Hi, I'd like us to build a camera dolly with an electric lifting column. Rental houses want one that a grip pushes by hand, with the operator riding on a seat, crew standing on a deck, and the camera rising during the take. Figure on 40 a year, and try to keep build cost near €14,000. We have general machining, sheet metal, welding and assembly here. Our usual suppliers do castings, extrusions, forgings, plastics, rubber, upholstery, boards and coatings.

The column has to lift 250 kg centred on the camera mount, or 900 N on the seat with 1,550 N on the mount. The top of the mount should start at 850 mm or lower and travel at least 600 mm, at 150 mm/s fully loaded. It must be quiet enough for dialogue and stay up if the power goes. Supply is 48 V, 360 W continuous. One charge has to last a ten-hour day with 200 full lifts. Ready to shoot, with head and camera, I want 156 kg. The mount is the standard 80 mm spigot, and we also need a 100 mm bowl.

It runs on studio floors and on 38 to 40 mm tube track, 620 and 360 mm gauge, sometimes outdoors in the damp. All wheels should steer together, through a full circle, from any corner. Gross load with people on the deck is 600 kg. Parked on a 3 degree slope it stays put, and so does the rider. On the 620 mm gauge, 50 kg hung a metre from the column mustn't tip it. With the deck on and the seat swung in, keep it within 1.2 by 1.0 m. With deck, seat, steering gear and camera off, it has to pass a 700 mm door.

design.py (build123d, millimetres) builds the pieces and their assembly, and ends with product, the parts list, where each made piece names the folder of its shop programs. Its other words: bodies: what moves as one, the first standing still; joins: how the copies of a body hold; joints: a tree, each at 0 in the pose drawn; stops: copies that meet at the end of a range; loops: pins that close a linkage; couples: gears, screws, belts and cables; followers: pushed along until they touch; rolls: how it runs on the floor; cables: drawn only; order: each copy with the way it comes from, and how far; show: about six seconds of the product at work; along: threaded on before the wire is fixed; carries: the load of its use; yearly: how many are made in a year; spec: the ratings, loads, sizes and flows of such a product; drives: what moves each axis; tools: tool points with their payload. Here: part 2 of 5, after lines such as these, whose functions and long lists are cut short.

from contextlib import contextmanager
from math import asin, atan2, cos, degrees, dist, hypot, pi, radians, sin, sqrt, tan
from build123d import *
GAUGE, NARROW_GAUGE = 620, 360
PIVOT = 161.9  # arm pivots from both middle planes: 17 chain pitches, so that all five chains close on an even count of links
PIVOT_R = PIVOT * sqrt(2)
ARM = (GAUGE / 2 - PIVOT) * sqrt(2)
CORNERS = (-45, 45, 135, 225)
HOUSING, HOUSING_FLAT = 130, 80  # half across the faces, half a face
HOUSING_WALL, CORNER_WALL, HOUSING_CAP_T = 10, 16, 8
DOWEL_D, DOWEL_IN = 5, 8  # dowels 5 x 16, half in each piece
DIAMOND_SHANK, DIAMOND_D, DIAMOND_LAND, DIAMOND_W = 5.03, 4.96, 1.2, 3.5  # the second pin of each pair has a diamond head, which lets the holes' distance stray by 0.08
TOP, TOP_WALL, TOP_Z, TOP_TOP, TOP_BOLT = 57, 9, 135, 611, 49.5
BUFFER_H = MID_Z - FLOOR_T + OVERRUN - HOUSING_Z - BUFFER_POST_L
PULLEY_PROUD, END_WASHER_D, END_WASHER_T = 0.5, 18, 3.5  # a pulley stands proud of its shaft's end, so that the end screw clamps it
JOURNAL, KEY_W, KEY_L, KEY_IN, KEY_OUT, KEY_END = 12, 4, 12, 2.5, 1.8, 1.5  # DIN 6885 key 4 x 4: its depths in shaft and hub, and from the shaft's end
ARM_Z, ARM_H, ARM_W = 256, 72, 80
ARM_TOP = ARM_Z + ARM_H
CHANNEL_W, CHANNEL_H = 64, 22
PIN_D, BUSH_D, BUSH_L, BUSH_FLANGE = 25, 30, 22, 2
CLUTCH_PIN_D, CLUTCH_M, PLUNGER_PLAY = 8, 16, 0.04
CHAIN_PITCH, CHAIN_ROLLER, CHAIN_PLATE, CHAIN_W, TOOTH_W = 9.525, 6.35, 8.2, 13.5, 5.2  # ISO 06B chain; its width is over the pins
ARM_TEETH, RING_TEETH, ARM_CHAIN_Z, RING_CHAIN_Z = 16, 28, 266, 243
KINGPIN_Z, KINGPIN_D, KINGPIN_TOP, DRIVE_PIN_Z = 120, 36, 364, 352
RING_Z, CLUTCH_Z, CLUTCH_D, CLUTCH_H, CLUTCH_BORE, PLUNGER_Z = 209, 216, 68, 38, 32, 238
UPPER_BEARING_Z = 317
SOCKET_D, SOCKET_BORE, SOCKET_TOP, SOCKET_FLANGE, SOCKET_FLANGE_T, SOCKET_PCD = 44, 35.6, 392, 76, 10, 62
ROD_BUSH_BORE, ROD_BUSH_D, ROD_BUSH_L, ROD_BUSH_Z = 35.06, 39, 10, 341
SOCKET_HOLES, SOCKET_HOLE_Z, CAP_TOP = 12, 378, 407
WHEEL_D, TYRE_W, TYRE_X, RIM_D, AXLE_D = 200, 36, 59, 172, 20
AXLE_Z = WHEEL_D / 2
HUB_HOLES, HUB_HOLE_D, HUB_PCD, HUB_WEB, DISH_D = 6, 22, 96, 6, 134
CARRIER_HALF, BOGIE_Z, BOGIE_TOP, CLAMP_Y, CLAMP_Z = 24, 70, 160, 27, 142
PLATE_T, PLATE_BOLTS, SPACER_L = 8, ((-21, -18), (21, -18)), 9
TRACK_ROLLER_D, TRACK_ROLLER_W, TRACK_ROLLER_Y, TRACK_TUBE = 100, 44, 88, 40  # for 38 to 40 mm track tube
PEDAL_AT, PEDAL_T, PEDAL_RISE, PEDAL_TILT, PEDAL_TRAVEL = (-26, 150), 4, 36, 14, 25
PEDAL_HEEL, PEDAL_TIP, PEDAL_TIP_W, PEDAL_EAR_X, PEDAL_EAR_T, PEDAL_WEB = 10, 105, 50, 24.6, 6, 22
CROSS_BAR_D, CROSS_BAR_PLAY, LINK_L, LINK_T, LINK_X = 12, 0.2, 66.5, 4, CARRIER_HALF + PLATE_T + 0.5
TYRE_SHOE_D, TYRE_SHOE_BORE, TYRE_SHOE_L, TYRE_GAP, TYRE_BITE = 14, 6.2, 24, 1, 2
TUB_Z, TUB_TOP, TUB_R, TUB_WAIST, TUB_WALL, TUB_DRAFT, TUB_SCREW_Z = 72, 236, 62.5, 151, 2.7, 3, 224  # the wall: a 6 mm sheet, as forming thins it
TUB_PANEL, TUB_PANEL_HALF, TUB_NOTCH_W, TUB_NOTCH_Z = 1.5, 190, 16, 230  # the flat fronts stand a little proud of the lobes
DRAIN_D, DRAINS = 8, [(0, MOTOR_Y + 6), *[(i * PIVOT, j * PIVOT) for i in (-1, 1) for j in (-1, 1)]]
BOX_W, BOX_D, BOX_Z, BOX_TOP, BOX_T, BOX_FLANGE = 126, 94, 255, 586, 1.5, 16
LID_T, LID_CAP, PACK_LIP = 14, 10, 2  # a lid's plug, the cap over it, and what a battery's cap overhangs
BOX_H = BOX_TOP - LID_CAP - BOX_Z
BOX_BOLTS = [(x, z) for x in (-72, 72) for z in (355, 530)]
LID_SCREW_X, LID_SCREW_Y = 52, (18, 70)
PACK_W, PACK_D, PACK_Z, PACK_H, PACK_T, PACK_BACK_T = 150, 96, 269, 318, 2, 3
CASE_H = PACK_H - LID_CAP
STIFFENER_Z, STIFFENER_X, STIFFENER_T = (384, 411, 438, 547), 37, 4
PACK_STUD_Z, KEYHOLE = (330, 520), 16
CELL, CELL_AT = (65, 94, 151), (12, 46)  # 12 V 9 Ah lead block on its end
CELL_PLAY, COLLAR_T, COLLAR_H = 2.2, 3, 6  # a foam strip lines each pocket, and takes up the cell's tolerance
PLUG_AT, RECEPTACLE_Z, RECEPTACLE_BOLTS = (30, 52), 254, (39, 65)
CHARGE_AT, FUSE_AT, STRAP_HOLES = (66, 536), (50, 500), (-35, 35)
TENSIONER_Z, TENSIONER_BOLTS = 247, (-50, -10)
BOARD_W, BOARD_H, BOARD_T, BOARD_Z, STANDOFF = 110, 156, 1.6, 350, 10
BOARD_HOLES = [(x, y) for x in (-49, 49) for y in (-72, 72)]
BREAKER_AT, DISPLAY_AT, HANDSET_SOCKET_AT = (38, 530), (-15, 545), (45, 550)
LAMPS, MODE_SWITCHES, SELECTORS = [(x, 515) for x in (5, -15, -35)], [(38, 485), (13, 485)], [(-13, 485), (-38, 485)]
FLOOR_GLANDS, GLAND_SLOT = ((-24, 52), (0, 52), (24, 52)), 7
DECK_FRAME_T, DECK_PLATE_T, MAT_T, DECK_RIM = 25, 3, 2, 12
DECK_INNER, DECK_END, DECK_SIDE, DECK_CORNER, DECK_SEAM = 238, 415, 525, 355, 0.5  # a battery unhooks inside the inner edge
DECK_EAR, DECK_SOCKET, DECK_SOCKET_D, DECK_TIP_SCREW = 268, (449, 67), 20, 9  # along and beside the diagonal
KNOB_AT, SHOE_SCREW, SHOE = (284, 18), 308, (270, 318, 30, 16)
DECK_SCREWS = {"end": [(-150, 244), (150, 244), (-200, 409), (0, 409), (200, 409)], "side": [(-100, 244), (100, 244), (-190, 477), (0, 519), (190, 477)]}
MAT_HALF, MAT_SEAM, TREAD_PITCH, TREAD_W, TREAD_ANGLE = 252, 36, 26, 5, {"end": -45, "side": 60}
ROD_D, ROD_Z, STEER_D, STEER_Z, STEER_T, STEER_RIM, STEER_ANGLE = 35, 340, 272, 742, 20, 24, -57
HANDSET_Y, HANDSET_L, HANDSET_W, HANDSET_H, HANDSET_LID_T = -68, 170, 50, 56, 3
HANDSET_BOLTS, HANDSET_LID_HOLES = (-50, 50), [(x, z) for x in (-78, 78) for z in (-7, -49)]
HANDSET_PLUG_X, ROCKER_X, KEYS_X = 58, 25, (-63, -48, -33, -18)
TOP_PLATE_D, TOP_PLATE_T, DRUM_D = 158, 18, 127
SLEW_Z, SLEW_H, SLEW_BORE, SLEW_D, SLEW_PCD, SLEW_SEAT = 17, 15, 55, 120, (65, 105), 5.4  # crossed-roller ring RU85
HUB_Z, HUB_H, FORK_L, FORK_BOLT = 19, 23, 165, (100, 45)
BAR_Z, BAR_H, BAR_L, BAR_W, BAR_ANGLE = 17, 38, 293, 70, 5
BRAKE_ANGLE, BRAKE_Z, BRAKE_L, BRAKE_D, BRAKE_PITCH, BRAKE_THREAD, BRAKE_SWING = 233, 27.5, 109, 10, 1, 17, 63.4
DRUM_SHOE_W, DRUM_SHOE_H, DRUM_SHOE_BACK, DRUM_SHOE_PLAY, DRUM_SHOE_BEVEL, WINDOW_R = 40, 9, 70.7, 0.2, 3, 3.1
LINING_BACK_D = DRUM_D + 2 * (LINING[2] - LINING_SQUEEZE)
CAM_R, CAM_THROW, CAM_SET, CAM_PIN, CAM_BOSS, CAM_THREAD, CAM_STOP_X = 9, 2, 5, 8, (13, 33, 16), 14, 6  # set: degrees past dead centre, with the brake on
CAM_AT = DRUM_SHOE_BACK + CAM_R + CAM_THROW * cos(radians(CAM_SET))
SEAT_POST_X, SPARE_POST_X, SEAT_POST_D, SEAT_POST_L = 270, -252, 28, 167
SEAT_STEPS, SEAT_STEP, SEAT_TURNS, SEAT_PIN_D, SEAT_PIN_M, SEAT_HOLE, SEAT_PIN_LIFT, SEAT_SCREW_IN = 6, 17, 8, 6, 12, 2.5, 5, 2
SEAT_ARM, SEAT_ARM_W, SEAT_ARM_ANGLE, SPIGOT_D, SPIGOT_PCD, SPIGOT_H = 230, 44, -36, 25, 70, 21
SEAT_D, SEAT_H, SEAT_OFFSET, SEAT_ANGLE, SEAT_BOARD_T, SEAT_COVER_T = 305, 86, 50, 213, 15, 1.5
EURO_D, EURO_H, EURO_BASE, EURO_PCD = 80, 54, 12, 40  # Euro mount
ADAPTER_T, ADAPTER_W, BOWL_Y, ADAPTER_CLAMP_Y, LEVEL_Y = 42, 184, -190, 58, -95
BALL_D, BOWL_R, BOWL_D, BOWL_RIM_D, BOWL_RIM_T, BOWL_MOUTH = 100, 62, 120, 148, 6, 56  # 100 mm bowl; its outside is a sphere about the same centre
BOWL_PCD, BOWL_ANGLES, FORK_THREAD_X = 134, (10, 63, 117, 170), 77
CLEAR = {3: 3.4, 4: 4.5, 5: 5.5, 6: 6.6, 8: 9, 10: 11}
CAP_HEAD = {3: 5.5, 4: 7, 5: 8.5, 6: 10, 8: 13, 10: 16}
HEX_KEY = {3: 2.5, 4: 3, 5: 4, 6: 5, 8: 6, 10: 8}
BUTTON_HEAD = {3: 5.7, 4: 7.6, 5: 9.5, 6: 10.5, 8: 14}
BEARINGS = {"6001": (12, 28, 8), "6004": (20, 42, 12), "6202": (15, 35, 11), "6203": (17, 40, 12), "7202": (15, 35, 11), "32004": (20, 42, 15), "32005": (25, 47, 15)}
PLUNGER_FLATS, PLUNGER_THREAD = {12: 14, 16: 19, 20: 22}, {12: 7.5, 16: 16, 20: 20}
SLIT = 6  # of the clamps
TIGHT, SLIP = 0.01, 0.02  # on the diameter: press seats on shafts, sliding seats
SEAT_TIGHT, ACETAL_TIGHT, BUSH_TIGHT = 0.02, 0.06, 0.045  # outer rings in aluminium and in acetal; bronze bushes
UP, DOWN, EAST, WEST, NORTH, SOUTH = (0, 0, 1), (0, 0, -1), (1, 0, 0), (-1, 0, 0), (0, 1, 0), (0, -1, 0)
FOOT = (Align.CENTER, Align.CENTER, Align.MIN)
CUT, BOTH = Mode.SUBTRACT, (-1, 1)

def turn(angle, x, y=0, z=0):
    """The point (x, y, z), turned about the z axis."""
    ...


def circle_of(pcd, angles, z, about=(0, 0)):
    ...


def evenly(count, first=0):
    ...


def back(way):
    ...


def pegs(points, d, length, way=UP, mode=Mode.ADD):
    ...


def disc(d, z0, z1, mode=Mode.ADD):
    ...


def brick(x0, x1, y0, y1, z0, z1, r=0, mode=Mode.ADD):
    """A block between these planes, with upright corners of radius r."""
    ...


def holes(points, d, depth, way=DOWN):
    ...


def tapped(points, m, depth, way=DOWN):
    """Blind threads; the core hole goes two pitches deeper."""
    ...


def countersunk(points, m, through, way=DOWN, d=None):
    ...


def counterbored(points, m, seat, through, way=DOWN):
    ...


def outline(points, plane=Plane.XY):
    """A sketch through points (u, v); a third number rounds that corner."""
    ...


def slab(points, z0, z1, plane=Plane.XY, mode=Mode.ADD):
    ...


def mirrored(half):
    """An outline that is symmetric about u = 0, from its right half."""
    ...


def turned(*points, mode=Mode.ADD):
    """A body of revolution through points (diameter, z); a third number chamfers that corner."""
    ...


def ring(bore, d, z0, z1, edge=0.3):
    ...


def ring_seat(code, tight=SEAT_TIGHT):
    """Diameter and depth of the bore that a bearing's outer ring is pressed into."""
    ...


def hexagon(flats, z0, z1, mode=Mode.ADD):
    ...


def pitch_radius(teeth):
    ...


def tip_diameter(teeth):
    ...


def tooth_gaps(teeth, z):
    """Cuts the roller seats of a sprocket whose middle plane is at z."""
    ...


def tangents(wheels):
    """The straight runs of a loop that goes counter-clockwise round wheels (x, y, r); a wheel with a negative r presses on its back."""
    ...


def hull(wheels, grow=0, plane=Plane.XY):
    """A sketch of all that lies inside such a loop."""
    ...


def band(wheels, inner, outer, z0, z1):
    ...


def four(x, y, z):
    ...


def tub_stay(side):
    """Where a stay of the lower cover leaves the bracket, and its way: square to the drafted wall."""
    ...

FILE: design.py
def make_clutch_hub():
    """Turned by the chain; its plunger pins it to the kingpin, or frees the wheel set for track."""
    z, top, tip = ARM_CHAIN_Z - CLUTCH_Z, ARM_Z + CHANNEL_H - 1 - CLUTCH_Z, tip_diameter(ARM_TEETH)
    with BuildPart() as part:
        turned((CLUTCH_BORE, 0, 0.5), (CLUTCH_D, 0, 0.5), (CLUTCH_D, CLUTCH_H, 1), (39, CLUTCH_H), (39, z - TOOTH_W / 2), (tip, z - TOOTH_W / 2, 0.8), (tip, z + TOOTH_W / 2, 0.8), (39, z + TOOTH_W / 2), (39, top, 0.5), (CLUTCH_BORE, top, 0.5))
        tooth_gaps(ARM_TEETH, z)
        holes([(0, -CLUTCH_D / 2, PLUNGER_Z - CLUTCH_Z)], CLUTCH_M, CLUTCH_D / 2 - 12, NORTH)
    return part.part


def make_steering_socket():
    """Centred by the upper bearing; a lined bush at each end of its bore carries the steering rod."""
    top, seat, pilot = SOCKET_TOP - ARM_TOP, UPPER_BEARING_Z + BEARINGS["32004"][2] - ARM_TOP + 0.1, BEARINGS["32004"][1] + 0.05
    upper, lower = top - ROD_BUSH_L, ROD_BUSH_Z + ROD_BUSH_L - ARM_TOP
    with BuildPart() as part:
        turned((pilot, 0, 0.3), (SOCKET_FLANGE, 0, 0.5), (SOCKET_FLANGE, SOCKET_FLANGE_T, 1), (SOCKET_D, SOCKET_FLANGE_T), (SOCKET_D, top, 0.5), (ROD_BUSH_D, top, 0.5), (ROD_BUSH_D, upper),
               (SOCKET_BORE, upper), (SOCKET_BORE, lower), (ROD_BUSH_D, lower), (ROD_BUSH_D, seat, 0.5), (pilot, seat))
        countersunk(circle_of(SOCKET_PCD, evenly(4, 45), SOCKET_FLANGE_T), 5, SOCKET_FLANGE_T)
        for a in evenly(SOCKET_HOLES):
            holes([turn(a, SOCKET_D / 2, 0, SOCKET_HOLE_Z - ARM_TOP)], 4, 5, turn(a, -1))
    return part.part


def make_socket_cap():
    top = CAP_TOP - SOCKET_TOP
    with BuildPart() as part:
        turned((0, -9), (ROD_D - 0.05, -9, 1), (ROD_D - 0.05, 0), (40, 0), (40, 3), (34, 3), (34, top - 5), (42, top - 5, 0.5), (42, top, 1), (0, top))
    return part.part


# ---------------------------------------------------------------- wheel sets


def make_wheel_carrier():
    """Slit clamp for the kingpin; the origin is on the axle."""
    foot, top, seat = BOGIE_Z - AXLE_Z, BOGIE_TOP - AXLE_Z, KINGPIN_Z - AXLE_Z
    with BuildPart() as part:
        brick(-CARRIER_HALF, CARRIER_HALF, -34, 36, foot, top, 4)
        disc(KINGPIN_D, seat, top, CUT)
        slab(mirrored([(SLIT / 2, seat + 2, SLIT / 2 - 0.01), (SLIT / 2, top + 1)]), -36, 0, Plane.XZ, CUT)
        holes([(-CARRIER_HALF, 0, 0)], AXLE_D, 2 * CARRIER_HALF, EAST)
        counterbored([(CARRIER_HALF, CLAMP_Y, CLAMP_Z - AXLE_Z)], 8, 9, CARRIER_HALF, WEST)
        holes([(-CARRIER_HALF, CLAMP_Y, CLAMP_Z - AXLE_Z)], 8, CARRIER_HALF, EAST)
        holes([(-CARRIER_HALF, PEDAL_AT[0], PEDAL_AT[1] - AXLE_Z)], 6.1, 2 * CARRIER_HALF, EAST)
        for side in BOTH:
            tapped([(side * CARRIER_HALF, y, z) for y, z in PLATE_BOLTS], 6, 15, (-side, 0, 0))
    return part.part


def make_side_plate():
    """Lies on the carrier with z = 0; its two bosses bear on the rollers' inner rings."""
    boss = CARRIER_HALF - TRACK_ROLLER_W / 2
    ends = [(side * TRACK_ROLLER_Y, 0, -boss) for side in BOTH]
    with BuildPart() as part:
        extrude(hull([(-TRACK_ROLLER_Y, 0, 15), (-20, -14, 16), (20, -14, 16), (TRACK_ROLLER_Y, 0, 15), (0, 0, 24)]), PLATE_T, dir=UP)
        pegs(ends, 17, boss)
        holes(ends, BEARINGS["6001"][0], PLATE_T + boss, UP)
        disc(AXLE_D, 0, PLATE_T, CUT)
        countersunk([(x, y, PLATE_T) for x, y in PLATE_BOLTS], 6, PLATE_T)
    return part.part


AXLE_HALF = CARRIER_HALF + PLATE_T + 2 * (SPACER_L + BEARINGS["6004"][2])


def make_wheel_axle():
    end = AXLE_HALF - 0.3
    with BuildPart() as part:
        turned((0, -end), (AXLE_D - 0.01, -end, 0.8), (AXLE_D - 0.01, end, 0.8), (0, end))
        for side in BOTH:
            tapped([(0, 0, side * end)], 8, 19, (0, 0, -side))
    return part.part


def make_axle_spacer():
    with BuildPart() as part:
        ring(AXLE_D + 0.2, 26, 0, SPACER_L)
    return part.part


def make_axle_cap():
    with BuildPart() as part:
        turned((0, 0), (26.5, 0), (29, 1.2), (29, 6, 1), (0, 6))
        countersunk([(0, 0, 6)], 8, 6)
    return part.part


def make_wheel_hub():
    """z = 0 is the tyre's middle; both sides are dished, and +z looks outward."""
    d, width = ring_seat("6004")
    half, inner, outer = TYRE_W / 2, CARRIER_HALF + PLATE_T + SPACER_L - TYRE_X, AXLE_HALF - TYRE_X
    web, lip = HUB_WEB / 2, DISH_D + TYRE_W - HUB_WEB
    with BuildPart() as part:
        turned((d, inner, 0.5), (54, inner), (54, -web), (DISH_D, -web), (lip, -half), (RIM_D, -half), (RIM_D, half), (lip, half), (DISH_D, web), (54, web), (54, outer),
               (d, outer, 0.5), (d, outer - width), (36, outer - width), (36, inner + width), (d, inner + width))
        holes(circle_of(HUB_PCD, evenly(HUB_HOLES), web), HUB_HOLE_D, HUB_WEB)
    return part.part


def make_tyre():
    half = TYRE_W / 2
    with BuildPart() as part:
        revolve(outline([(RIM_D / 2, -half), (WHEEL_D / 2 - 0.5, -half, 5), (WHEEL_D / 2, 0), (WHEEL_D / 2 - 0.5, half, 5), (RIM_D / 2, half)], Plane.XZ), Axis.Z)
    return part.part


def make_track_roller():
    d, width = ring_seat("6001", ACETAL_TIGHT)
    half = TRACK_ROLLER_W / 2 - 0.5
    seat = TRACK_ROLLER_W / 2 - width
    with BuildPart() as part:
        turned((d, -half, 0.5), (TRACK_ROLLER_D, -half, 1.5), (TRACK_ROLLER_D, half, 1.5), (d, half, 0.5), (d, seat), (23, seat), (23, -seat), (d, -seat))
        Torus(TRACK_ROLLER_D / 2 + TRACK_TUBE / 2 - 7, TRACK_TUBE / 2, mode=CUT)
    return part.part


def make_roller_axle():
    d, _, width = BEARINGS["6001"]
    seat, end = TRACK_ROLLER_W / 2 - width, LINK_X + LINK_T + 1
    half = [(16, seat, 0.3), (d + TIGHT, seat), (d + TIGHT, seat + width - 0.5), (d - SLIP, seat + width), (d - SLIP, end, 1), (0, end)]
    with BuildPart() as part:
        turned(*[(p[0], -p[1], *p[2:]) for p in reversed(half)], *half)
    return part.part


def cross_bar_at(gap):
    """Where the cross bar is, as (y, z), when its shoes are this far off the tyres; its links swing about the front roller's axle."""
    reach = WHEEL_D / 2 + gap + TYRE_SHOE_D / 2
    ahead = (reach**2 + TRACK_ROLLER_Y**2 - LINK_L**2) / (2 * TRACK_ROLLER_Y)
    return Vector(-ahead, AXLE_Z + sqrt(reach**2 - ahead**2))


def pedal_slot():
    """The ends of the pedal's slot about its pivot, as (y, z): brake off, and brake on."""
    return [Vector(turn(tilt, *cross_bar_at(gap) - Vector(PEDAL_AT))) for gap, tilt in ((TYRE_GAP, PEDAL_TILT), (-TYRE_BITE, PEDAL_TILT - PEDAL_TRAVEL))]


def pedal_side():
    """The pedal from the side, as (y, z): one leg for the pivot, one round the slot."""
    off, on = pedal_slot()
    along, leg, top = (on - off).normalized(), CROSS_BAR_D / 2 + 6, PEDAL_RISE + PEDAL_T
    rear, front = (off - along * leg + Vector(along.Y, -along.X) * side * leg for side in (1, -1))
    rear_top, front_top = (p + along * ((z - p.Y) / along.Y) for p, z in ((rear, PEDAL_WEB), (front, PEDAL_RISE)))
    pivot = [(PEDAL_HEEL, top), (PEDAL_HEEL, -PEDAL_HEEL, PEDAL_HEEL - 0.1), (-PEDAL_HEEL, -PEDAL_HEEL, PEDAL_HEEL - 0.1), (-PEDAL_HEEL, PEDAL_WEB, 6)]
    return pivot + [(p.X, p.Y, r) for p, r in ((rear_top, 6), (rear, leg - 0.1), (front, leg - 0.1), (front_top, 6))] + [(-PEDAL_TIP, PEDAL_RISE), (-PEDAL_TIP, top)]


def make_brake_pedal():
    """The origin is on its pivot, the tip toward -y. Trodden down, the tip overhangs the track roller, so that a toe can lift it."""
    half, (off, on) = PEDAL_EAR_X + PEDAL_EAR_T, pedal_slot()
    with BuildPart() as part:
        slab(pedal_side(), -half, half, Plane.YZ)
        slab(mirrored([(half, PEDAL_HEEL), (half, off.X - 14), (PEDAL_TIP_W / 2, -PEDAL_TIP, 5)]), -2 * PEDAL_HEEL, 2 * PEDAL_RISE, mode=Mode.INTERSECT)
        brick(-PEDAL_EAR_X, PEDAL_EAR_X, -PEDAL_TIP, PEDAL_HEEL, -2 * PEDAL_HEEL, PEDAL_RISE, mode=CUT)
        holes([(0, PEDAL_HEEL + 5, PEDAL_RISE)], KINGPIN_D + 3, PEDAL_T, UP)
        with BuildSketch(Plane.YZ):
            SlotCenterPoint((off + on) / 2, on, CROSS_BAR_D + CROSS_BAR_PLAY)
            Circle(6.1 / 2)
        extrude(amount=half, both=True, mode=CUT)
    return part.part


def make_cross_bar():
    with BuildPart() as part:
        turned((0, -LINK_X), (CROSS_BAR_D, -LINK_X, 0.5), (CROSS_BAR_D, LINK_X, 0.5), (0, LINK_X))
        for side in BOTH:
            tapped([(0, 0, side * LINK_X)], 6, 14, (0, 0, -side))
    return part.part


def make_brake_link():
    """From the roller's axle at the origin along +x.."""
    with BuildPart() as part:
        extrude(hull([(0, 0, 11), (LINK_L, 0, 7)]), LINK_T, dir=UP)
        disc(BEARINGS["6001"][0] + 0.25, 0, LINK_T, CUT)
        holes([(LINK_L, 0, 0)], TYRE_SHOE_BORE, LINK_T, UP)
    return part.part


def make_tyre_shoe():
    with BuildPart() as part:
        turned((TYRE_SHOE_BORE, 0), (TYRE_SHOE_D, 0, 0.3), (TYRE_SHOE_D, TYRE_SHOE_L, 1.5), (TYRE_SHOE_BORE, TYRE_SHOE_L))
    return part.part


# ---------------------------------------------------------------- covers and batteries


def tub_body(inset):
    """The lower cover as a solid, less inset all round; z = 0 is its rim."""
    height = TUB_TOP - TUB_Z - inset
    with BuildPart() as part:
        with BuildSketch() as plan:
            Rectangle(2 * TUB_WAIST, 2 * PIVOT)
            with Locations((0, -PIVOT - TUB_R / 2), (0, PIVOT + TUB_R / 2)):
                Rectangle(2 * PIVOT, TUB_R)
            with GridLocations(2 * PIVOT, 2 * PIVOT, 2, 2):
                Circle(TUB_R)
            fillet([v for v in plan.vertices() if abs(abs(v.X) - TUB_WAIST) < 0.1], 25)
            if inset:
                offset(amount=-inset)
        extrude(amount=-height, taper=TUB_DRAFT)
        fillet(part.edges().group_by(Axis.Z)[0], 12 - inset)
        with BuildSketch(mode=Mode.PRIVATE) as fronts:
            with Locations((0, -PIVOT - TUB_PANEL), (0, PIVOT + TUB_PANEL)):
                RectangleRounded(2 * (TUB_PANEL_HALF - inset), 2 * (TUB_R - inset), 22 - inset)
        for face in fronts.faces():
            front = extrude(face, -height, taper=TUB_DRAFT, mode=Mode.PRIVATE)
            add(front.fillet(12 - inset, front.edges().group_by(Axis.Z)[0]))
        with Locations((*DRAINS[0], -height)):  # blister under the motor pulley
            Cone(26 - inset / 2, 19 - inset / 2, 7, rotation=(180, 0, 0), align=FOOT)
    return part.part


def tub_screws():
    """Each screw's seat on the outside of the lower cover, and the way out from it."""
    seats = []
    for a, side in zip(CORNERS, (-1, 1, -1, 1)):
        way = Vector(turn(a, *tub_stay(side)[1]))
        reach = (TUB_R + TUB_PANEL - (TUB_TOP - TUB_SCREW_Z) * tan(radians(TUB_DRAFT))) * cos(radians(TUB_DRAFT))
        seats.append((Vector(turn(a, PIVOT_R, 0, TUB_SCREW_Z)) + way * reach, way))
    return seats


CHAIN_X = PIVOT + pitch_radius(RING_TEETH)


def make_lower_cover():
    with BuildPart() as part:
        add(tub_body(0))
        add(tub_body(TUB_WALL), mode=CUT)
        for seat, way in tub_screws():
            holes([seat + way - Vector(0, 0, TUB_TOP)], 6, TUB_WALL + 2, -way)
        holes([(x, y, 0) for x, y in DRAINS], DRAIN_D, TUB_TOP)
        for x in (-CHAIN_X, CHAIN_X):  # notches in the rim for the central chain
            brick(x - TUB_NOTCH_W / 2, x + TUB_NOTCH_W / 2, -PIVOT, PIVOT, TUB_NOTCH_Z - TUB_TOP, 0, mode=CUT)
    return part.part


def folded(middle, thickness, height):
    """A strip along the square-cornered line middle, upright on z = 0, with an inner bend radius of one thickness."""
    points = [Vector(*p) for p in middle]
    lefts = [Vector(-(b - a).normalized().Y, (b - a).normalized().X) for a, b in zip(points, points[1:])]
    sides = []
    for side in BOTH:
        edge = [tuple(points[0] + lefts[0] * side * thickness / 2)[:2]]
        for p, before, after in zip(points[1:], lefts, lefts[1:]):
            inside = before.cross(after).Z * side > 0
            edge.append((*tuple(p + (before + after) * side * thickness / 2)[:2], thickness if inside else 2 * thickness))
        sides.append([*edge, tuple(points[-1] + lefts[-1] * side * thickness / 2)[:2]])
    slab(sides[0] + sides[1][::-1], 0, height)


def lid_screws(width, depth, z, under=0):
    """Seats and ways out of the screws that hold a lid in a cover, or the points so far under them; the housing's face is y = 0."""
    front = [((side * LID_SCREW_X, depth - under, z), NORTH) for side in BOTH]
    return front + [((side * (width / 2 - under), y, z), (side, 0, 0)) for side in BOTH for y in LID_SCREW_Y]


def box_line():
    half, face, foot = BOX_W / 2 - BOX_T / 2, BOX_D - BOX_T / 2, BOX_W / 2 + BOX_FLANGE
    return [(-foot, BOX_T / 2), (-half, BOX_T / 2), (-half, face), (half, face), (half, BOX_T / 2), (foot, BOX_T / 2)]


def box_cover(lid_heights):
    folded(box_line(), BOX_T, BOX_H)
    holes([(x, 0, z - BOX_Z) for x, z in BOX_BOLTS], CLEAR[5], BOX_T, NORTH)
    for z in lid_heights:
        for seat, way in lid_screws(BOX_W, BOX_D, z):
            holes([seat], CLEAR[4], BOX_T, back(way))


def make_motor_cover():
    with BuildPart() as part:
        box_cover([BOX_H - LID_T / 2])
    return part.part


def make_electronics_cover():
    def panel(spots):
        return [(x, BOX_D, z - BOX_Z) for x, z in spots]

    with BuildPart() as part:
        box_cover([LID_T / 2, BOX_H - LID_T / 2])
        for spots, d in ((LAMPS, 8.2), (MODE_SWITCHES, 12.2), (SELECTORS, 10.2)):
            holes(panel(spots), d, BOX_T, SOUTH)
        for (x, z), w, h, screws in ((BREAKER_AT, 17, 32, ((0, -22), (0, 22))), (DISPLAY_AT, 52, 22, ((-32, 0), (32, 0)))):
            brick(x - w / 2, x + w / 2, BOX_D - BOX_T, BOX_D, z - BOX_Z - h / 2, z - BOX_Z + h / 2, mode=CUT)
            holes(panel([(x + u, z + v) for u, v in screws]), CLEAR[3], BOX_T, SOUTH)
        holes([(-BOX_W / 2, HANDSET_SOCKET_AT[0], HANDSET_SOCKET_AT[1] - BOX_Z)], 12.2, BOX_T, EAST)
    return part.part


def lid_blank(width, depth, sheet, start):
    half = width / 2 - sheet
    slab(mirrored([(half, start, 1), (half, depth - sheet, sheet + 1)]), 0, LID_T)
    for seat, way in lid_screws(width, depth, LID_T / 2, sheet):
        holes([seat], 4, 8.5, back(way))
        holes([seat], 3.3, 10, back(way))


def lid_cap(width, depth, start):
    """It lies on the cover's edge."""
    slab(mirrored([(width / 2, start, 1), (width / 2, depth, 3)]), LID_T, LID_T + LID_CAP)


def box_pocket(top):
    brick(-46, 46, 6, BOX_D - 16, 0, top - 3, 7, CUT)


def make_box_lid():
    with BuildPart() as part:
        lid_blank(BOX_W, BOX_D, BOX_T, 0.5)
        lid_cap(BOX_W, BOX_D, 0.5)
        box_pocket(LID_T + LID_CAP)
    return part.part


def make_box_floor():
    """Its slots slide over the leads, which are plugged in before the cover goes on.."""
    with BuildPart() as part:
        lid_blank(BOX_W, BOX_D, BOX_T, 0.5)
        box_pocket(LID_T)
        for x, y in FLOOR_GLANDS:
            holes([(x, y, LID_T)], 20, LID_T)
            brick(x - GLAND_SLOT / 2, x + GLAND_SLOT / 2, 0, y, 0, LID_T, mode=CUT)
    return part.part


def pack_line():
    half, face = (PACK_W - PACK_T) / 2, PACK_D - PACK_T / 2
    return [(-half, 0.5), (-half, face), (half, face), (half, 0.5)]


def stiffener_screws():
    """As (x, z) on the pack's face, from its foot."""
    return [(side * x, z - PACK_Z) for side in BOTH for x, z in [*[(LID_SCREW_X, z) for z in STIFFENER_Z], (STIFFENER_X, STIFFENER_Z[1])]]


def make_battery_case():
    """Like the covers, it stands on the housing's face y = 0; its sockets look toward -x."""
    with BuildPart() as part:
        folded(pack_line(), PACK_T, CASE_H)
        holes([(x, PACK_D, z) for x, z in stiffener_screws()], CLEAR[4], PACK_T, SOUTH)
        for z in (LID_T / 2, CASE_H - LID_T / 2):
            for seat, way in lid_screws(PACK_W, PACK_D, z):
                holes([seat], CLEAR[4], PACK_T, back(way))
        holes([(-PACK_W / 2, CHARGE_AT[0], CHARGE_AT[1] - PACK_Z)], 16.2, PACK_T, EAST)
        holes([(-PACK_W / 2, FUSE_AT[0], FUSE_AT[1] - PACK_Z)], 12.2, PACK_T, EAST)
        holes([(x, PACK_D, PACK_H - 30) for x in STRAP_HOLES], CLEAR[5], PACK_T, SOUTH)
    return part.part


def make_battery_stiffener():
    """Behind the pack's face, where the strap pulls."""
    low, cross, _, high = (z - PACK_Z for z in STIFFENER_Z)
    outer, inner = LID_SCREW_X + 7, LID_SCREW_X - 7
    with BuildPart() as part:
        slab(mirrored([(inner, cross - 7, 3), (inner, low - 7, 3), (outer, low - 7, 3), (outer, high + 7, 3), (inner, high + 7, 3), (inner, cross + 7, 3)]), 0, STIFFENER_T)
        holes([(x, y, 0) for x, y in stiffener_screws()], 4, STIFFENER_T, UP)
    return part.part


def back_screws(z):
    return [(side * 62, 0, z) for side in BOTH]


def make_battery_back():
    """Hangs on two studs by its keyholes.."""
    half = PACK_W / 2 - PACK_T - 0.3
    with BuildPart() as part:
        brick(-half, half, 0, PACK_BACK_T, 0, CASE_H)
        with BuildSketch(Plane.XZ):
            for z in PACK_STUD_Z:
                with Locations((0, z - PACK_Z - KEYHOLE / 2 - 0.1)):
                    SlotCenterToCenter(KEYHOLE, 10.2, rotation=90)
                with Locations((0, z - PACK_Z - KEYHOLE)):
                    Circle(9.5)
        extrude(amount=-PACK_BACK_T, mode=CUT)
        countersunk(back_screws(LID_T / 2) + back_screws(CASE_H - LID_T / 2), 3, PACK_BACK_T, NORTH)
    return part.part


def battery_end(z0, z1):
    """An end of the pack, with the pocket that holds a cell between these heights."""
    lid_blank(PACK_W, PACK_D, PACK_T, PACK_BACK_T)
    (x, y), long, wide = CELL_AT, CELL[1] / 2 + CELL_PLAY, CELL[0] / 2 + CELL_PLAY
    brick(x - long, x + long, y - wide, y + wide, z0, z1, 3.2, CUT)
    tapped([(x, PACK_BACK_T, z) for x, _, z in back_screws(LID_T / 2)], 3, 7, NORTH)


CELL_SEAT = (PACK_H - 2 * CELL[2]) / 2
PAD_T, PAD_GAP = 5, 3.5  # the foam over the cells is squeezed 30%, and takes up their tolerance


def make_battery_lid():
    with BuildPart() as part:
        lid_cap(PACK_W, PACK_D + PACK_LIP, 0)
        battery_end(0, LID_T + LID_CAP - CELL_SEAT + PAD_GAP)
    return part.part


def make_battery_floor():
    with BuildPart() as part:
        battery_end(CELL_SEAT, LID_T)
        holes([(-PLUG_AT[1], PLUG_AT[0], LID_T)], 16, LID_T)
    return part.part


def make_battery_stud():
    neck = PACK_BACK_T + 0.3
    with BuildPart() as part:
        turned((0, -HOUSING_WALL), (8, -HOUSING_WALL, 0.8), (8, -2), (6.2, -2), (6.2, 0), (10, 0), (10, neck), (18, neck, 0.5), (18, neck + 3, 1), (0, neck + 3))
    return part.part


def make_drive_board():
    with BuildPart() as part:
        brick(-BOARD_W / 2, BOARD_W / 2, -BOARD_H / 2, BOARD_H / 2, 0, BOARD_T)
        holes([(x, y, 0) for x, y in BOARD_HOLES], 4.3, BOARD_T, UP)
    return part.part


# ---------------------------------------------------------------- deck


def by_seam(along, beside, side=1, z=0):
    """A point of the deck segment that lies toward +y, measured along and beside its right or left seam."""
    x, y, _ = turn(45, along, beside)
    return (side * x, y, z)


def deck_plan(kind):
    """An "end" segment has a straight edge, a "side" segment a round one."""
    tip = by_seam(DECK_CORNER * sqrt(2), DECK_SEAM)[:2]
    half = [(140, DECK_INNER), by_seam(DECK_EAR, 45)[:2], by_seam(DECK_EAR, DECK_SEAM)[:2], tip]
    with BuildSketch() as plan:
        with BuildLine():
            Polyline(*[(-x, y) for x, y in reversed(half)], *half)
            if kind == "end":
                flat = 2 * DECK_CORNER - DECK_END
                Polyline(tip, (flat, DECK_END), (-flat, DECK_END), (-tip[0], tip[1]))
            else:
                ThreePointArc(tip, (0, DECK_SIDE), (-tip[0], tip[1]))
        make_face()
        fillet([v for v in plan.vertices() if abs(abs(v.X) - 140) < 0.1], 20)
    return plan.sketch


def seam_points(along, beside, z):
    return [by_seam(along, beside, side, z) for side in BOTH]


def deck_holes(thickness, socket_d):
    holes(seam_points(GAUGE / sqrt(2), 0, thickness), socket_d, thickness)
    for x, y, _ in seam_points(GAUGE / sqrt(2), 0, 0):  # open inward, so that the segment slides off the sockets
        brick(x - socket_d / 2, x + socket_d / 2, y - socket_d, y, 0, thickness, mode=CUT)
    holes(seam_points(*DECK_SOCKET, thickness), DECK_SOCKET_D, thickness)
    holes(seam_points(*KNOB_AT, thickness), CLEAR[8], thickness)


def deck_field(kind, inset, beside, half=MAT_HALF):
    """The middle of a segment: so far inside its edges, and so far from both seams."""
    near, slant = DECK_INNER + inset, beside * sqrt(2)
    far = DECK_END - inset if kind == "end" else DECK_SIDE
    rise = DECK_SIDE - DECK_CORNER
    radius = (rise**2 + DECK_CORNER**2) / (2 * rise)
    with BuildSketch() as field:
        add(outline(mirrored([(near - slant, near), (half, half + slant), (half, far)])))
        with Locations((0, DECK_SIDE - radius)):
            Circle(radius - inset, mode=Mode.INTERSECT)
    return field.sketch


def deck_tip(side):
    """The small screw in the edge of an end segment, beside its seam."""
    return by_seam(DECK_CORNER * sqrt(2), DECK_TIP_SCREW, side, DECK_FRAME_T / 2)


def deck_frame(kind):
    with BuildPart() as part:
        extrude(deck_plan(kind), DECK_FRAME_T, dir=UP)
        with BuildSketch() as windows:
            add(deck_field(kind, DECK_RIM, MAT_SEAM))
            with Locations((-85, 0), (85, 0)):
                Rectangle(10, 4 * DECK_SIDE, mode=CUT)
            fillet(windows.vertices(), 12)
        extrude(amount=DECK_FRAME_T, mode=CUT)
        deck_holes(DECK_FRAME_T, SOCKET_FLANGE + 1)
        tapped([(x, y, DECK_FRAME_T) for x, y in DECK_SCREWS[kind]], 4, 10)
        tapped(seam_points(SHOE_SCREW, KNOB_AT[1], DECK_FRAME_T), 6, 14)
        for side in BOTH:  # set screws that hold accessories in the two sockets
            holes([by_seam(*DECK_SOCKET, side, DECK_FRAME_T / 2)], 8, 60, by_seam(1, 0, side))
            if kind == "end":
                tapped([deck_tip(side)], 5, 10, by_seam(-1, 0, side))
    return part.part


def deck_plate(kind):
    with BuildPart() as part:
        extrude(deck_plan(kind), DECK_PLATE_T, dir=UP)
        deck_holes(DECK_PLATE_T, SOCKET_D + 2)
        countersunk([(x, y, DECK_PLATE_T) for x, y in DECK_SCREWS[kind]], 4, DECK_PLATE_T)
        holes(seam_points(SHOE_SCREW, KNOB_AT[1], DECK_PLATE_T), CLEAR[6], DECK_PLATE_T)
    return part.part


def deck_mat(kind):
    """Anti-slip tread with slanting slots."""
    with BuildSketch() as slots:
        with Locations(Rot(0, 0, TREAD_ANGLE[kind])):
            with GridLocations(0, TREAD_PITCH, 1, 47):
                Rectangle(4 * DECK_SIDE, TREAD_W)
        add(deck_field(kind, 9, MAT_SEAM + 5, MAT_HALF - 5), mode=Mode.INTERSECT)
    with BuildPart() as part:
        extrude(deck_field(kind, 4, MAT_SEAM), MAT_T, dir=UP)
        extrude([face for face in slots.faces() if face.area > 20 * TREAD_W], MAT_T, dir=UP, mode=CUT)
    return part.part


def make_end_deck_frame():
    return deck_frame("end")


def make_side_deck_frame():
    return deck_frame("side")


def make_end_deck_plate():
    return deck_plate("end")


def make_side_deck_plate():
    return deck_plate("side")


def make_end_deck_mat():
    return deck_mat("end")


def make_side_deck_mat():
    return deck_mat("side")


def make_deck_shoe():
    """The star knob bears on it; the origin is under the knob."""
    start, end, width, height = SHOE
    with BuildPart() as part:
        brick(start - KNOB_AT[0], end - KNOB_AT[0], -width / 2, width / 2, 0, height, 4)
        disc(CLEAR[8], 0, height, CUT)
        countersunk([(SHOE_SCREW - KNOB_AT[0], 0, height)], 6, height)
    return part.part


# ---------------------------------------------------------------- steering rod and handset


def make_steering_rod():
    """Plugs into any socket; its slot takes the kingpin's cross pin."""
    length, slot = STEER_Z + 6 - ROD_Z, DRIVE_PIN_Z + 4 - ROD_Z
    with BuildPart() as part:
        turned((22, 0, 0.5), (ROD_D, 0, 1), (ROD_D, length, 0.5), (0, length), (0, 28), (22, 28))
        brick(-20, 20, -4.1, 4.1, 0, slot, mode=CUT)
        tapped([turn(STEER_ANGLE, 0, side * 9, length) for side in BOTH], 6, 19)
    return part.part


def make_steering_wheel():
    with BuildPart() as part:
        with BuildSketch() as windows:
            Circle(STEER_D / 2 - STEER_RIM)
            with Locations((0, HANDSET_Y), (0, -HANDSET_Y)):
                Rectangle(STEER_D, 22, mode=CUT)
            Rectangle(48, -2 * HANDSET_Y, mode=CUT)
            fillet(windows.vertices(), 9)
        disc(STEER_D, 0, STEER_T)
        fillet(part.edges().filter_by(GeomType.CIRCLE), 8)
        extrude(windows.sketch, STEER_T, dir=UP, mode=CUT)
        disc(ROD_D + 0.1, 0, 6, CUT)
        countersunk([(0, side * 9, STEER_T) for side in BOTH] + [(x, HANDSET_Y, STEER_T) for x in HANDSET_BOLTS], 6, STEER_T)
    return part.part

def make_handset_case():
    """Hangs under the steering wheel from z = 0; it is open toward -y."""
    half, side = HANDSET_L / 2, HANDSET_W / 2
    with BuildPart() as part:
        slab(mirrored([(half, 0, 5), (half, -HANDSET_H, 5)]), -side, side, Plane.XZ)
        slab(mirrored([(half - 12, -11, 7), (half - 12, 6 - HANDSET_H, 7)]), 8 - side, side, Plane.XZ, CUT)
        tapped([(x, -side, z) for x, z in HANDSET_LID_HOLES], 4, 9, NORTH)
        holes([(x, 0, 0) for x in HANDSET_BOLTS], 6, 12)
        holes([(half, 0, -24)], 12, 13, WEST)
        holes([(HANDSET_PLUG_X, 6, -HANDSET_H)], 12, 7, UP)
    return part.part


def make_handset_lid():
    with BuildPart() as part:
        slab(mirrored([(HANDSET_L / 2, 0, 5), (HANDSET_L / 2, -HANDSET_H, 5)]), 0, HANDSET_LID_T, Plane.XZ)
        holes([(x, 0, z) for x, z in HANDSET_LID_HOLES], CLEAR[4], HANDSET_LID_T, SOUTH)
        holes([(x, 0, -30) for x in KEYS_X], 8.2, HANDSET_LID_T, SOUTH)
        brick(ROCKER_X - 21, ROCKER_X + 21, -HANDSET_LID_T, 0, -39, -21, mode=CUT)
        holes([(ROCKER_X + side * 27, 0, -30) for side in BOTH], CLEAR[3], HANDSET_LID_T, SOUTH)
    return part.part


# ---------------------------------------------------------------- turnstile, seat and camera mount


def make_top_plate():
    """Closes the top tube; its drum holds the slewing ring and takes the brake."""
    top = SLEW_Z + SLEW_H
    with BuildPart() as part:
        turned((0, 0), (TOP_PLATE_D, 0, 1), (TOP_PLATE_D, TOP_PLATE_T, 0.5), (DRUM_D, TOP_PLATE_T), (DRUM_D, top, 0.5), (SLEW_D, top, 0.5), (SLEW_D, SLEW_Z), (90, SLEW_Z), (90, SLEW_Z - 2), (0, SLEW_Z - 2))
        counterbored(four(TOP_BOLT, TOP_BOLT, TOP_PLATE_T), 6, 7, TOP_PLATE_T)
        tapped(circle_of(SLEW_PCD[1], evenly(8, 22.5), SLEW_Z), 5, 12)
    return part.part


def cam_outline():
    """The eccentric and the two corners of the boss, as circles (x, y, r) about the pivot."""
    _, end, size = CAM_BOSS
    return [(*turn(180 + CAM_SET, CAM_THROW)[:2], CAM_R), (end - 2, 2 - size / 2, 2), (end - 2, size / 2 - 2, 2)]


def cam_stop():
    """The pin that the cam's flank rests on, about the pivot."""
    start, end = tangents([(x, y, r + DOWEL_D / 2) for x, y, r in cam_outline()])[-1]
    return (CAM_STOP_X, start.Y + (end.Y - start.Y) * (CAM_STOP_X - start.X) / (end.X - start.X))


def on_ear(x, y, z=0):
    return turn(BRAKE_ANGLE, CAM_AT + x, y, z)


def make_turnstile_hub():
    """Ring over the drum, with a fork that carries the bar's seat end, and a window and an ear for the brake."""
    web, r, pivot, stop = SLEW_Z + SLEW_H - HUB_Z, TOP_PLATE_D / 2, on_ear(0, 0), cam_stop()
    ear = hull([(*on_ear(x, y)[:2], radius) for x, y, radius in ((0, 0, CAM_R), (*stop, 6), (-CAM_R, stop[1], 6))])
    with BuildPart() as part:
        with BuildSketch() as plan:
            Circle(r)
            with Locations((FORK_L / 2, 0)):
                RectangleRounded(FORK_L, 110, 6)
            fillet([v for v in plan.vertices() if abs(abs(v.Y) - 55) < 0.1 and v.X < r], 15)
            add(ear)
            fillet([v for v in plan.vertices().sort_by_distance(pivot) if abs(hypot(v.X, v.Y) - r) < 0.01][:2], 6.5)
        extrude(amount=HUB_H)
        brick(r, FORK_L + 20, -BAR_W / 2 - 0.05, BAR_W / 2 + 0.05, 0, HUB_H, 7, CUT)
        disc(DRUM_D + 2, 0, web + 1, CUT)
        disc(83, web, web + 1)
        disc(SLEW_BORE - 0.03, web - 5, web)
        holes(circle_of(SLEW_PCD[0], evenly(8, 22.5), HUB_H), CLEAR[5], HUB_H - web)
        holes([(FORK_BOLT[0], side * FORK_BOLT[1], HUB_H) for side in BOTH], 8, HUB_H)
        holes([pivot], CAM_PIN, HUB_H, UP)
        holes([on_ear(*stop)], DOWEL_D, HUB_H, UP)
        with BuildSketch(Plane(turn(BRAKE_ANGLE, SLEW_D / 2, 0, BRAKE_Z - HUB_Z), x_dir=turn(BRAKE_ANGLE, 0, 1), z_dir=turn(BRAKE_ANGLE, 1))):
            RectangleRounded(DRUM_SHOE_W, DRUM_SHOE_H, WINDOW_R)
        extrude(amount=r, mode=CUT)
    return part.part


def make_turnstile_bar():
    step, r, half = HUB_Z + HUB_H - BAR_Z, TOP_PLATE_D / 2, BAR_W / 2
    edge = [(BAR_L, 24, 10), (FORK_L + 5, half), (138, half, 15), (114, 55, 15), (0, 62, 200), (-r - 10, half, 200), (-BAR_L, 24, 6)]
    with BuildPart() as part:
        slab([*edge, *[(p[0], -p[1], *p[2:]) for p in reversed(edge)]], 0, BAR_H)
        with BuildSketch():
            Circle(r + 1)
            with Locations((FORK_L / 2, 0)):
                Rectangle(FORK_L, 3 * BAR_W)
            with Locations((r + 1 + FORK_L / 2, 0)):
                RectangleRounded(FORK_L, BAR_W, 8, mode=CUT)
        extrude(amount=step, mode=CUT)
        for x0, x1 in ((130, 240), (-225, -100)):
            brick(x0, x1, -17, 17, 0, BAR_H - 10, 9, CUT)
        counterbored(circle_of(SLEW_PCD[0], evenly(8, 22.5), BAR_H), 5, 5.5, BAR_H)
        holes(circle_of(EURO_PCD, evenly(4), BAR_H), 8, BAR_H)
        holes([(FORK_BOLT[0], side * FORK_BOLT[1], BAR_H) for side in BOTH], CLEAR[8], BAR_H)
        holes([(x, 0, BAR_H) for x in (SEAT_POST_X, SPARE_POST_X)], SEAT_POST_D, BAR_H)
        holes([(BAR_L, 0, BAR_H / 2)], 8, 12, WEST)
        holes([(SPARE_POST_X, -30, BAR_H / 2)], 8, 20, NORTH)
    return part.part


def make_drum_shoe():
    """Slides in the hub's window."""
    half, high = (DRUM_SHOE_W - DRUM_SHOE_PLAY) / 2, (DRUM_SHOE_H - DRUM_SHOE_PLAY) / 2
    with BuildPart() as part:
        slab(mirrored([(half - DRUM_SHOE_BEVEL, -high), (half, DRUM_SHOE_BEVEL - high), (half, high - DRUM_SHOE_BEVEL), (half - DRUM_SHOE_BEVEL, high)]), SLEW_D / 2, DRUM_SHOE_BACK, Plane.YZ)
        disc(LINING_BACK_D, -high, high, CUT)
    return part.part


def make_brake_cam():
    """The origin is on its pivot; the rod screws into its boss, along +x."""
    (start, end, size), high = CAM_BOSS, DRUM_SHOE_H / 2 - DRUM_SHOE_PLAY
    with BuildPart() as part:
        extrude(hull(cam_outline()), size / 2, both=True)
        for side in BOTH:
            brick(-size, start, -size, size, *sorted((side * high, side * size)), mode=CUT)
        disc(CAM_PIN + 0.1, -high, high, CUT)
        holes([(end, 0, 0)], BRAKE_D, CAM_THREAD + 0.5, WEST)
        holes([(end, 0, 0)], BRAKE_D - BRAKE_PITCH, CAM_THREAD + 2.5, WEST)
    return part.part


def make_brake_rod():
    """Along z from its threaded end."""
    with BuildPart() as part:
        turned((0, 0), (BRAKE_D, 0, 0.8), (BRAKE_D, BRAKE_L, 0.5), (0, BRAKE_L))
        tapped([(0, 0, BRAKE_L)], 5, 12)
    return part.part


def make_euro_mount():
    with BuildPart() as part:
        turned((12, 0), (EURO_D + 6, 0, 0.5), (EURO_D + 6, EURO_BASE, 0.5), (EURO_D - 0.05, EURO_BASE), (EURO_D - 0.05, EURO_H, 2), (12, EURO_H))
        counterbored(circle_of(EURO_PCD, evenly(4), EURO_H), 8, EURO_H - 18, EURO_H)
    return part.part


def seat_holes():
    """Angle and height of each hole for the seat arm's pin."""
    return [(a, SEAT_ARM_W / 2 - SEAT_POST_L + k * SEAT_STEP) for k in range(SEAT_STEPS) for a in evenly(SEAT_TURNS, 90 + SEAT_ARM_ANGLE - BAR_ANGLE)]


def make_seat_post():
    """Hangs in the bar by its head, above z = 0; the seat arm's pin drops into one of its holes, and the bar's set screw into another."""
    with BuildPart() as part:
        turned((0, -SEAT_POST_L), (SEAT_POST_D - 0.05, -SEAT_POST_L, 1), (SEAT_POST_D - 0.05, 0), (36, 0, 0.3), (36, 11, 1), (0, 11))
        for a, z in seat_holes():
            holes([turn(a, SEAT_POST_D / 2, 0, z)], SEAT_PIN_D + 0.2, SEAT_HOLE, turn(a, -1))
        holes([(SEAT_POST_D / 2, 0, -BAR_H / 2)], 8.4, SEAT_SCREW_IN, WEST)
        tapped([(0, 0, -SEAT_POST_L)], 8, 17, UP)
    return part.part


def make_post_cap():
    with BuildPart() as part:
        turned((0, 0), (36, 0, 0.5), (36, 8, 1), (0, 8))
        countersunk([(0, 0, 8)], 8, 8)
    return part.part


def make_seat_arm():
    """From the post at the origin along +x. A pin keeps its height and stops its swing."""
    half = SEAT_ARM_W / 2
    with BuildPart() as part:
        brick(-half, SEAT_ARM + half, -half, half, 0, SEAT_ARM_W, 8)
        brick(28, SEAT_ARM - 28, -15, 15, 0, SEAT_ARM_W - 8, 9, CUT)
        disc(SEAT_POST_D + 0.05, 0, SEAT_ARM_W, CUT)
        holes([(SEAT_ARM, 0, SEAT_ARM_W)], SPIGOT_D, SEAT_ARM_W)
        holes([(SEAT_ARM + half, 0, half)], 8, 12, WEST)
        holes([(0, -half, half + SEAT_STEP / 2)], 8, 10, NORTH)
        holes([(0, half, half)], SEAT_PIN_M, 11, SOUTH)
    return part.part


def make_seat_spigot():
    """Its collar stands on the arm at z = 0."""
    with BuildPart() as part:
        turned((0, -40), (SPIGOT_D - 0.05, -40, 1), (SPIGOT_D - 0.05, 0), (36, 0, 0.5), (36, SPIGOT_H - 6), (88, SPIGOT_H - 6, 0.5), (88, SPIGOT_H, 0.5), (0, SPIGOT_H))
        holes(circle_of(SPIGOT_PCD, evenly(4, 45), SPIGOT_H), CLEAR[6], 6)
    return part.part


SEAT_SKIRT = SEAT_D / 2 - 9


def make_seat_board():
    with BuildPart() as part:
        disc(2 * (SEAT_SKIRT - SEAT_COVER_T), 0, SEAT_BOARD_T)
        holes(circle_of(SPIGOT_PCD, evenly(4, 45), SEAT_BOARD_T, (-SEAT_OFFSET, 0)), 7.5, SEAT_BOARD_T)
    return part.part


def cushion(inset, foot):
    """The seat's outer shape less inset, from the height foot: a straight skirt under a rolled top."""
    skirt, roll, top, seam = SEAT_SKIRT - inset, SEAT_D / 2 - inset, SEAT_H - inset, SEAT_H / 2
    with BuildPart() as part:
        revolve(outline([(0, foot), (skirt, foot), (skirt, seam - 6, 8 + inset), (roll, seam + 4, 12 - inset), (roll, top - 3, 28 - inset), (roll - 70, top, 200), (0, top)], Plane.XZ), Axis.Z)
    return part.part


def make_seat_foam():
    return cushion(SEAT_COVER_T, SEAT_BOARD_T)


def make_seat_cover():
    with BuildPart() as part:
        add(cushion(0, 0))
        add(cushion(SEAT_COVER_T, 0), mode=CUT)
    return part.part


def fork_threads():
    return [(side * FORK_THREAD_X, BOWL_Y - 4, ADAPTER_T / 2) for side in BOTH]


def make_bowl_adapter():
    """Clamps on the Euro mount at the origin, and carries the bowl in its fork."""
    half = ADAPTER_W / 2
    with BuildPart() as part:
        slab(mirrored([(half, BOWL_Y - 4, 6), (half, -60, 20), (54, 28, 30), (24, 43, 8.5), (24, ADAPTER_CLAMP_Y + 12, 4)]), 0, ADAPTER_T)
        disc(EURO_D, 0, ADAPTER_T, CUT)
        holes([(0, BOWL_Y, ADAPTER_T)], BOWL_D + 0.2, ADAPTER_T)
        brick(-SLIT / 2, SLIT / 2, 0, ADAPTER_CLAMP_Y + 12, 0, ADAPTER_T, mode=CUT)
        brick(-74, 74, -120, -50, 0, ADAPTER_T - 6, 12, CUT)
        holes([(24, ADAPTER_CLAMP_Y, ADAPTER_T / 2)], CLEAR[10], 24, WEST)
        holes([(-24, ADAPTER_CLAMP_Y, ADAPTER_T / 2)], 10, 24, EAST)
        tapped(circle_of(BOWL_PCD, BOWL_ANGLES, ADAPTER_T, (0, BOWL_Y)), 5, 13)
        holes([(half, LEVEL_Y, ADAPTER_T / 2)], 14, 10, WEST)
        countersunk(fork_threads(), 8, 1, NORTH)  # threads for accessories
        tapped(fork_threads(), 8, 18, NORTH)
    return part.part


def make_bowl():
    """The head's ball lies in it and the tie-down's cup under it, so that the head locks wherever it is levelled, to 15 degrees."""
    with BuildPart() as part:
        Sphere(BOWL_R)
        disc(BOWL_D, -BOWL_R, 0, Mode.INTERSECT)
        turned((0, -BOWL_RIM_T), (BOWL_RIM_D, -BOWL_RIM_T, 0.5), (BOWL_RIM_D, 0, 0.5), (0, 0))
        Sphere(BALL_D / 2, mode=CUT)
        disc(BOWL_MOUTH, -BOWL_R, 0, CUT)
        countersunk(circle_of(BOWL_PCD, BOWL_ANGLES, 0), 5, BOWL_RIM_T)
    return part.part


# ---------------------------------------------------------------- standard parts


def shank(m, length):
    return [(0, -length), (m, -length, min(0.12 * m, 0.6))]


def cap_screw(m, length):
    with BuildPart() as part:
        turned(*shank(m, length), (m, 0), (CAP_HEAD[m], 0), (CAP_HEAD[m], m, m / 10), (0, m))
        hexagon(HEX_KEY[m], 0.45 * m, m, CUT)
    return part.part


def sunk_screw(m, length):
    with BuildPart() as part:
        turned(*shank(m, length), (m, -0.62 * m), (2.24 * m, 0), (0, 0))
        hexagon(0.64 * m, -0.44 * m, 0, CUT)
    return part.part


def button_screw(m, length):
    head = BUTTON_HEAD[m]
    with BuildPart() as part:
        turned(*shank(m, length), (m, 0), (head, 0), (head, 0.08 * m), (0.85 * head, 0.3 * m), (0.78 * m, 0.55 * m), (0, 0.55 * m))
        hexagon(0.6 * m, 0.22 * m, 0.55 * m, CUT)
    return part.part


def set_screw(m, length):
    with BuildPart() as part:
        turned(*shank(m, length), (m, 0), (0, 0))
        hexagon(m / 2, -0.6 * m, 0, CUT)
    return part.part


def nut(m, flats, height):
    with BuildPart() as part:
        hexagon(flats, 0, height)
        disc(m, 0, height, CUT)
    return part.part


def locking_nut(m, flats, height, overall):
    with BuildPart() as part:
        hexagon(flats, 0, height)
        turned((0, height), (0.94 * flats, height), (0.8 * flats, overall), (0, overall))
        disc(m, 0, overall, CUT)
    return part.part


def sleeve(bore, d, length):
    with BuildPart() as part:
        disc(d, 0, length)
        disc(bore, 0, length, CUT)
    return part.part


def dowel(d, length):
    with BuildPart() as part:
        turned((0, 0), (d, 0, 0.6), (d, length, 0.6), (0, length))
    return part.part


def make_diamond_pin():
    """A round shank, tight in a reamed dowel hole, under a relieved head, whose two lands face along y."""
    land = Vector(DIAMOND_LAND / 2, sqrt(DIAMOND_D**2 - DIAMOND_LAND**2) / 2)
    with BuildPart() as part:
        turned((0, DOWEL_IN), (DIAMOND_D, DOWEL_IN), (DIAMOND_D, 2 * DOWEL_IN, 0.6), (0, 2 * DOWEL_IN))
        slab(mirrored([(0, -DOWEL_D), (land.X, -land.Y), (DIAMOND_W / 2, 0), (land.X, land.Y), (0, DOWEL_D)]), DOWEL_IN, 2 * DOWEL_IN, mode=Mode.INTERSECT)
        turned((0, 0), (DIAMOND_SHANK, 0, 0.6), (DIAMOND_SHANK, DOWEL_IN), (0, DOWEL_IN))
    return part.part


def race(code):
    bore, d, _ = BEARINGS[code]
    return bore + 0.32 * (d - bore)


def bearing_ring(bore, d, width):
    with BuildPart() as part:
        ring(bore, d, 0, width)
    return part.part


def inner_ring(code):
    return bearing_ring(BEARINGS[code][0], race(code), BEARINGS[code][2])


def outer_ring(code):
    return bearing_ring(race(code) + 0.1, *BEARINGS[code][1:])


def locknut(m, d, height):
    """DIN 981, with four slots."""
    with BuildPart() as part:
        turned((m, 0), (d - 4, 0), (d, 1), (d, height), (m, height))
        with PolarLocations(d / 2, 4):
            Box(4, 4, height, align=FOOT, mode=CUT)
    return part.part


def make_bush():
    with BuildPart() as part:
        turned((PIN_D + 0.02, 0, 0.5), (38, 0, 1), (38, BUSH_FLANGE), (BUSH_D + BUSH_TIGHT, BUSH_FLANGE), (BUSH_D + BUSH_TIGHT, BUSH_FLANGE + BUSH_L, 0.5), (PIN_D + 0.02, BUSH_FLANGE + BUSH_L, 0.5))
    return part.part


def make_rod_bush():
    return bearing_ring(ROD_BUSH_BORE, ROD_BUSH_D + BUSH_TIGHT, ROD_BUSH_L)


def make_end_washer():
    with BuildPart() as part:
        disc(END_WASHER_D, 0, END_WASHER_T)
        countersunk([(0, 0, END_WASHER_T)], 5, END_WASHER_T)
    return part.part


def threaded_rod(m, length):
    with BuildPart() as part:
        turned(*shank(m, length), (m, 0, 0.6), (0, 0))
    return part.part


def make_key():
    with BuildPart() as part:
        with BuildSketch():
            SlotOverall(KEY_L - 0.05, KEY_W + TIGHT)
        extrude(amount=KEY_W)
    return part.part


def standoff(m, flats, length, stud):
    with BuildPart() as part:
        hexagon(flats, 0, length)
        disc(m, -stud, 0)
        disc(m, length - min(length - 1, 12), length, CUT)
    return part.part


def roller_chain(wheels, teeth):
    """Side plates as two bands, with the rollers between them and the pins through them; z = 0 is its middle."""
    runs, rollers = tangents(wheels), []
    for (start, end), (onward, _), (x, y, r) in zip(runs, [*runs[1:], runs[0]], [*wheels[1:], wheels[0]]):
        links = round((end - start).length / CHAIN_PITCH)
        rollers += [start + (end - start) * k / links for k in range(links)]
        first = degrees(atan2(end.Y - y, end.X - x))
        rollers += [Vector(x, y) + Vector(turn(first + 360 * k / teeth, r)) for k in range(teeth // len(wheels))]
    with BuildPart() as part:
        for z in (-5.3, 2.9):
            band(wheels, -CHAIN_PLATE / 2, CHAIN_PLATE / 2, z, z + 2.4)
        pegs([(p.X, p.Y, -2.9) for p in rollers], CHAIN_ROLLER, 5.8)
        pegs([(p.X, p.Y, -CHAIN_W / 2) for p in rollers], 3.3, CHAIN_W)
    return part.part


def make_arm_chain():
    return roller_chain([(x, 0, pitch_radius(ARM_TEETH)) for x in (0, ARM)], ARM_TEETH)


def make_central_chain():
    return roller_chain([(*turn(a, PIVOT_R)[:2], pitch_radius(RING_TEETH)) for a in CORNERS], RING_TEETH)


def make_chain_tensioner():
    """Screw-set shoe in a box."""
    reach, mid = CHAIN_X - CHAIN_PLATE / 2 - HOUSING, sum(TENSIONER_BOLTS) / 2
    with BuildPart() as part:
        brick(0, 8, mid - 28, mid + 28, -8, 8)
        brick(8, reach - 12, mid - 13, mid + 13, -8, 8)
        slab([(reach - 12, mid - 13), (reach, mid - 13, 5), (reach, mid + 13, 5), (reach - 12, mid + 13)], -9, 1)
        holes([(0, y, 0) for y in TENSIONER_BOLTS], CLEAR[6], 8, EAST)
    return part.part


def make_arm_tensioner():
    """A shoe that swivels on an M8 spindle and pushes the chain in by up to 11, which takes up 1.2 of slack."""
    with BuildPart() as part:
        slab(mirrored([(9, 0), (15, 1.5), (15, 3)]), -5, 5, Plane.XZ)
        disc(8, 3, 27)
        hexagon(4, 22, 27, CUT)
    return part.part


def plunger_body(d, m):
    """Index plunger for a pin d, with a thread m x 1.5; z = 0 is the face under its hexagon."""
    thread = PLUNGER_THREAD[m]
    with BuildPart() as part:
        hexagon(PLUNGER_FLATS[m], 0, 9)
        turned((0, -thread), (m, -thread, 0.8), (m, 0), (m + 1, 9), (m + 1, 19, 1), (0, 19))
        disc(d, -thread, 19, CUT)
    return part.part


def plunger_pin(d, reach, top=49):
    neck = max(13, d + 3)
    with BuildPart() as part:
        turned((0, -reach), (d - PLUNGER_PLAY, -reach, 0.5), (d - PLUNGER_PLAY, 19), (neck, 19), (neck, top - 8), (21, top - 5), (21, top, 1.5), (0, top))
    return part.part


def make_star_knob():
    stud = SHOE[3] + DECK_PLATE_T + DECK_FRAME_T + 14
    with BuildPart() as part:
        disc(32, 13, 24)
        holes(circle_of(38, evenly(6), 24), 11, 11)
        turned(*shank(8, stud), (8, 0), (17, 0), (15, 13), (0, 13))
    return part.part


def make_clamp_knob():
    with BuildPart() as part:
        turned(*shank(8, 16), (8, 0), (14, 0), (14, 5), (29, 5, 1), (29, 14, 1), (0, 14))
    return part.part


def make_ball_knob():
    with BuildPart() as part:
        with Locations((0, 0, 9)):
            Sphere(10.5)
        disc(30, -5, 0, CUT)
        disc(5, -9, 1)
    return part.part


def make_clamp_lever():
    with BuildPart() as part:
        turned(*shank(10, 45), (10, 0), (19, 0), (19, 10), (23, 10), (23, 27, 3), (0, 27))
        slab([(0, 14), (14, 15), (44, 19, 3), (43, 28, 3), (0, 25)], -7, 7, Plane.XZ)
    return part.part


def make_buffer():
    with BuildPart() as part:
        turned((0, -10), (6, -10), (6, 0), (18, 0), (17, BUFFER_H), (0, BUFFER_H))
    return part.part
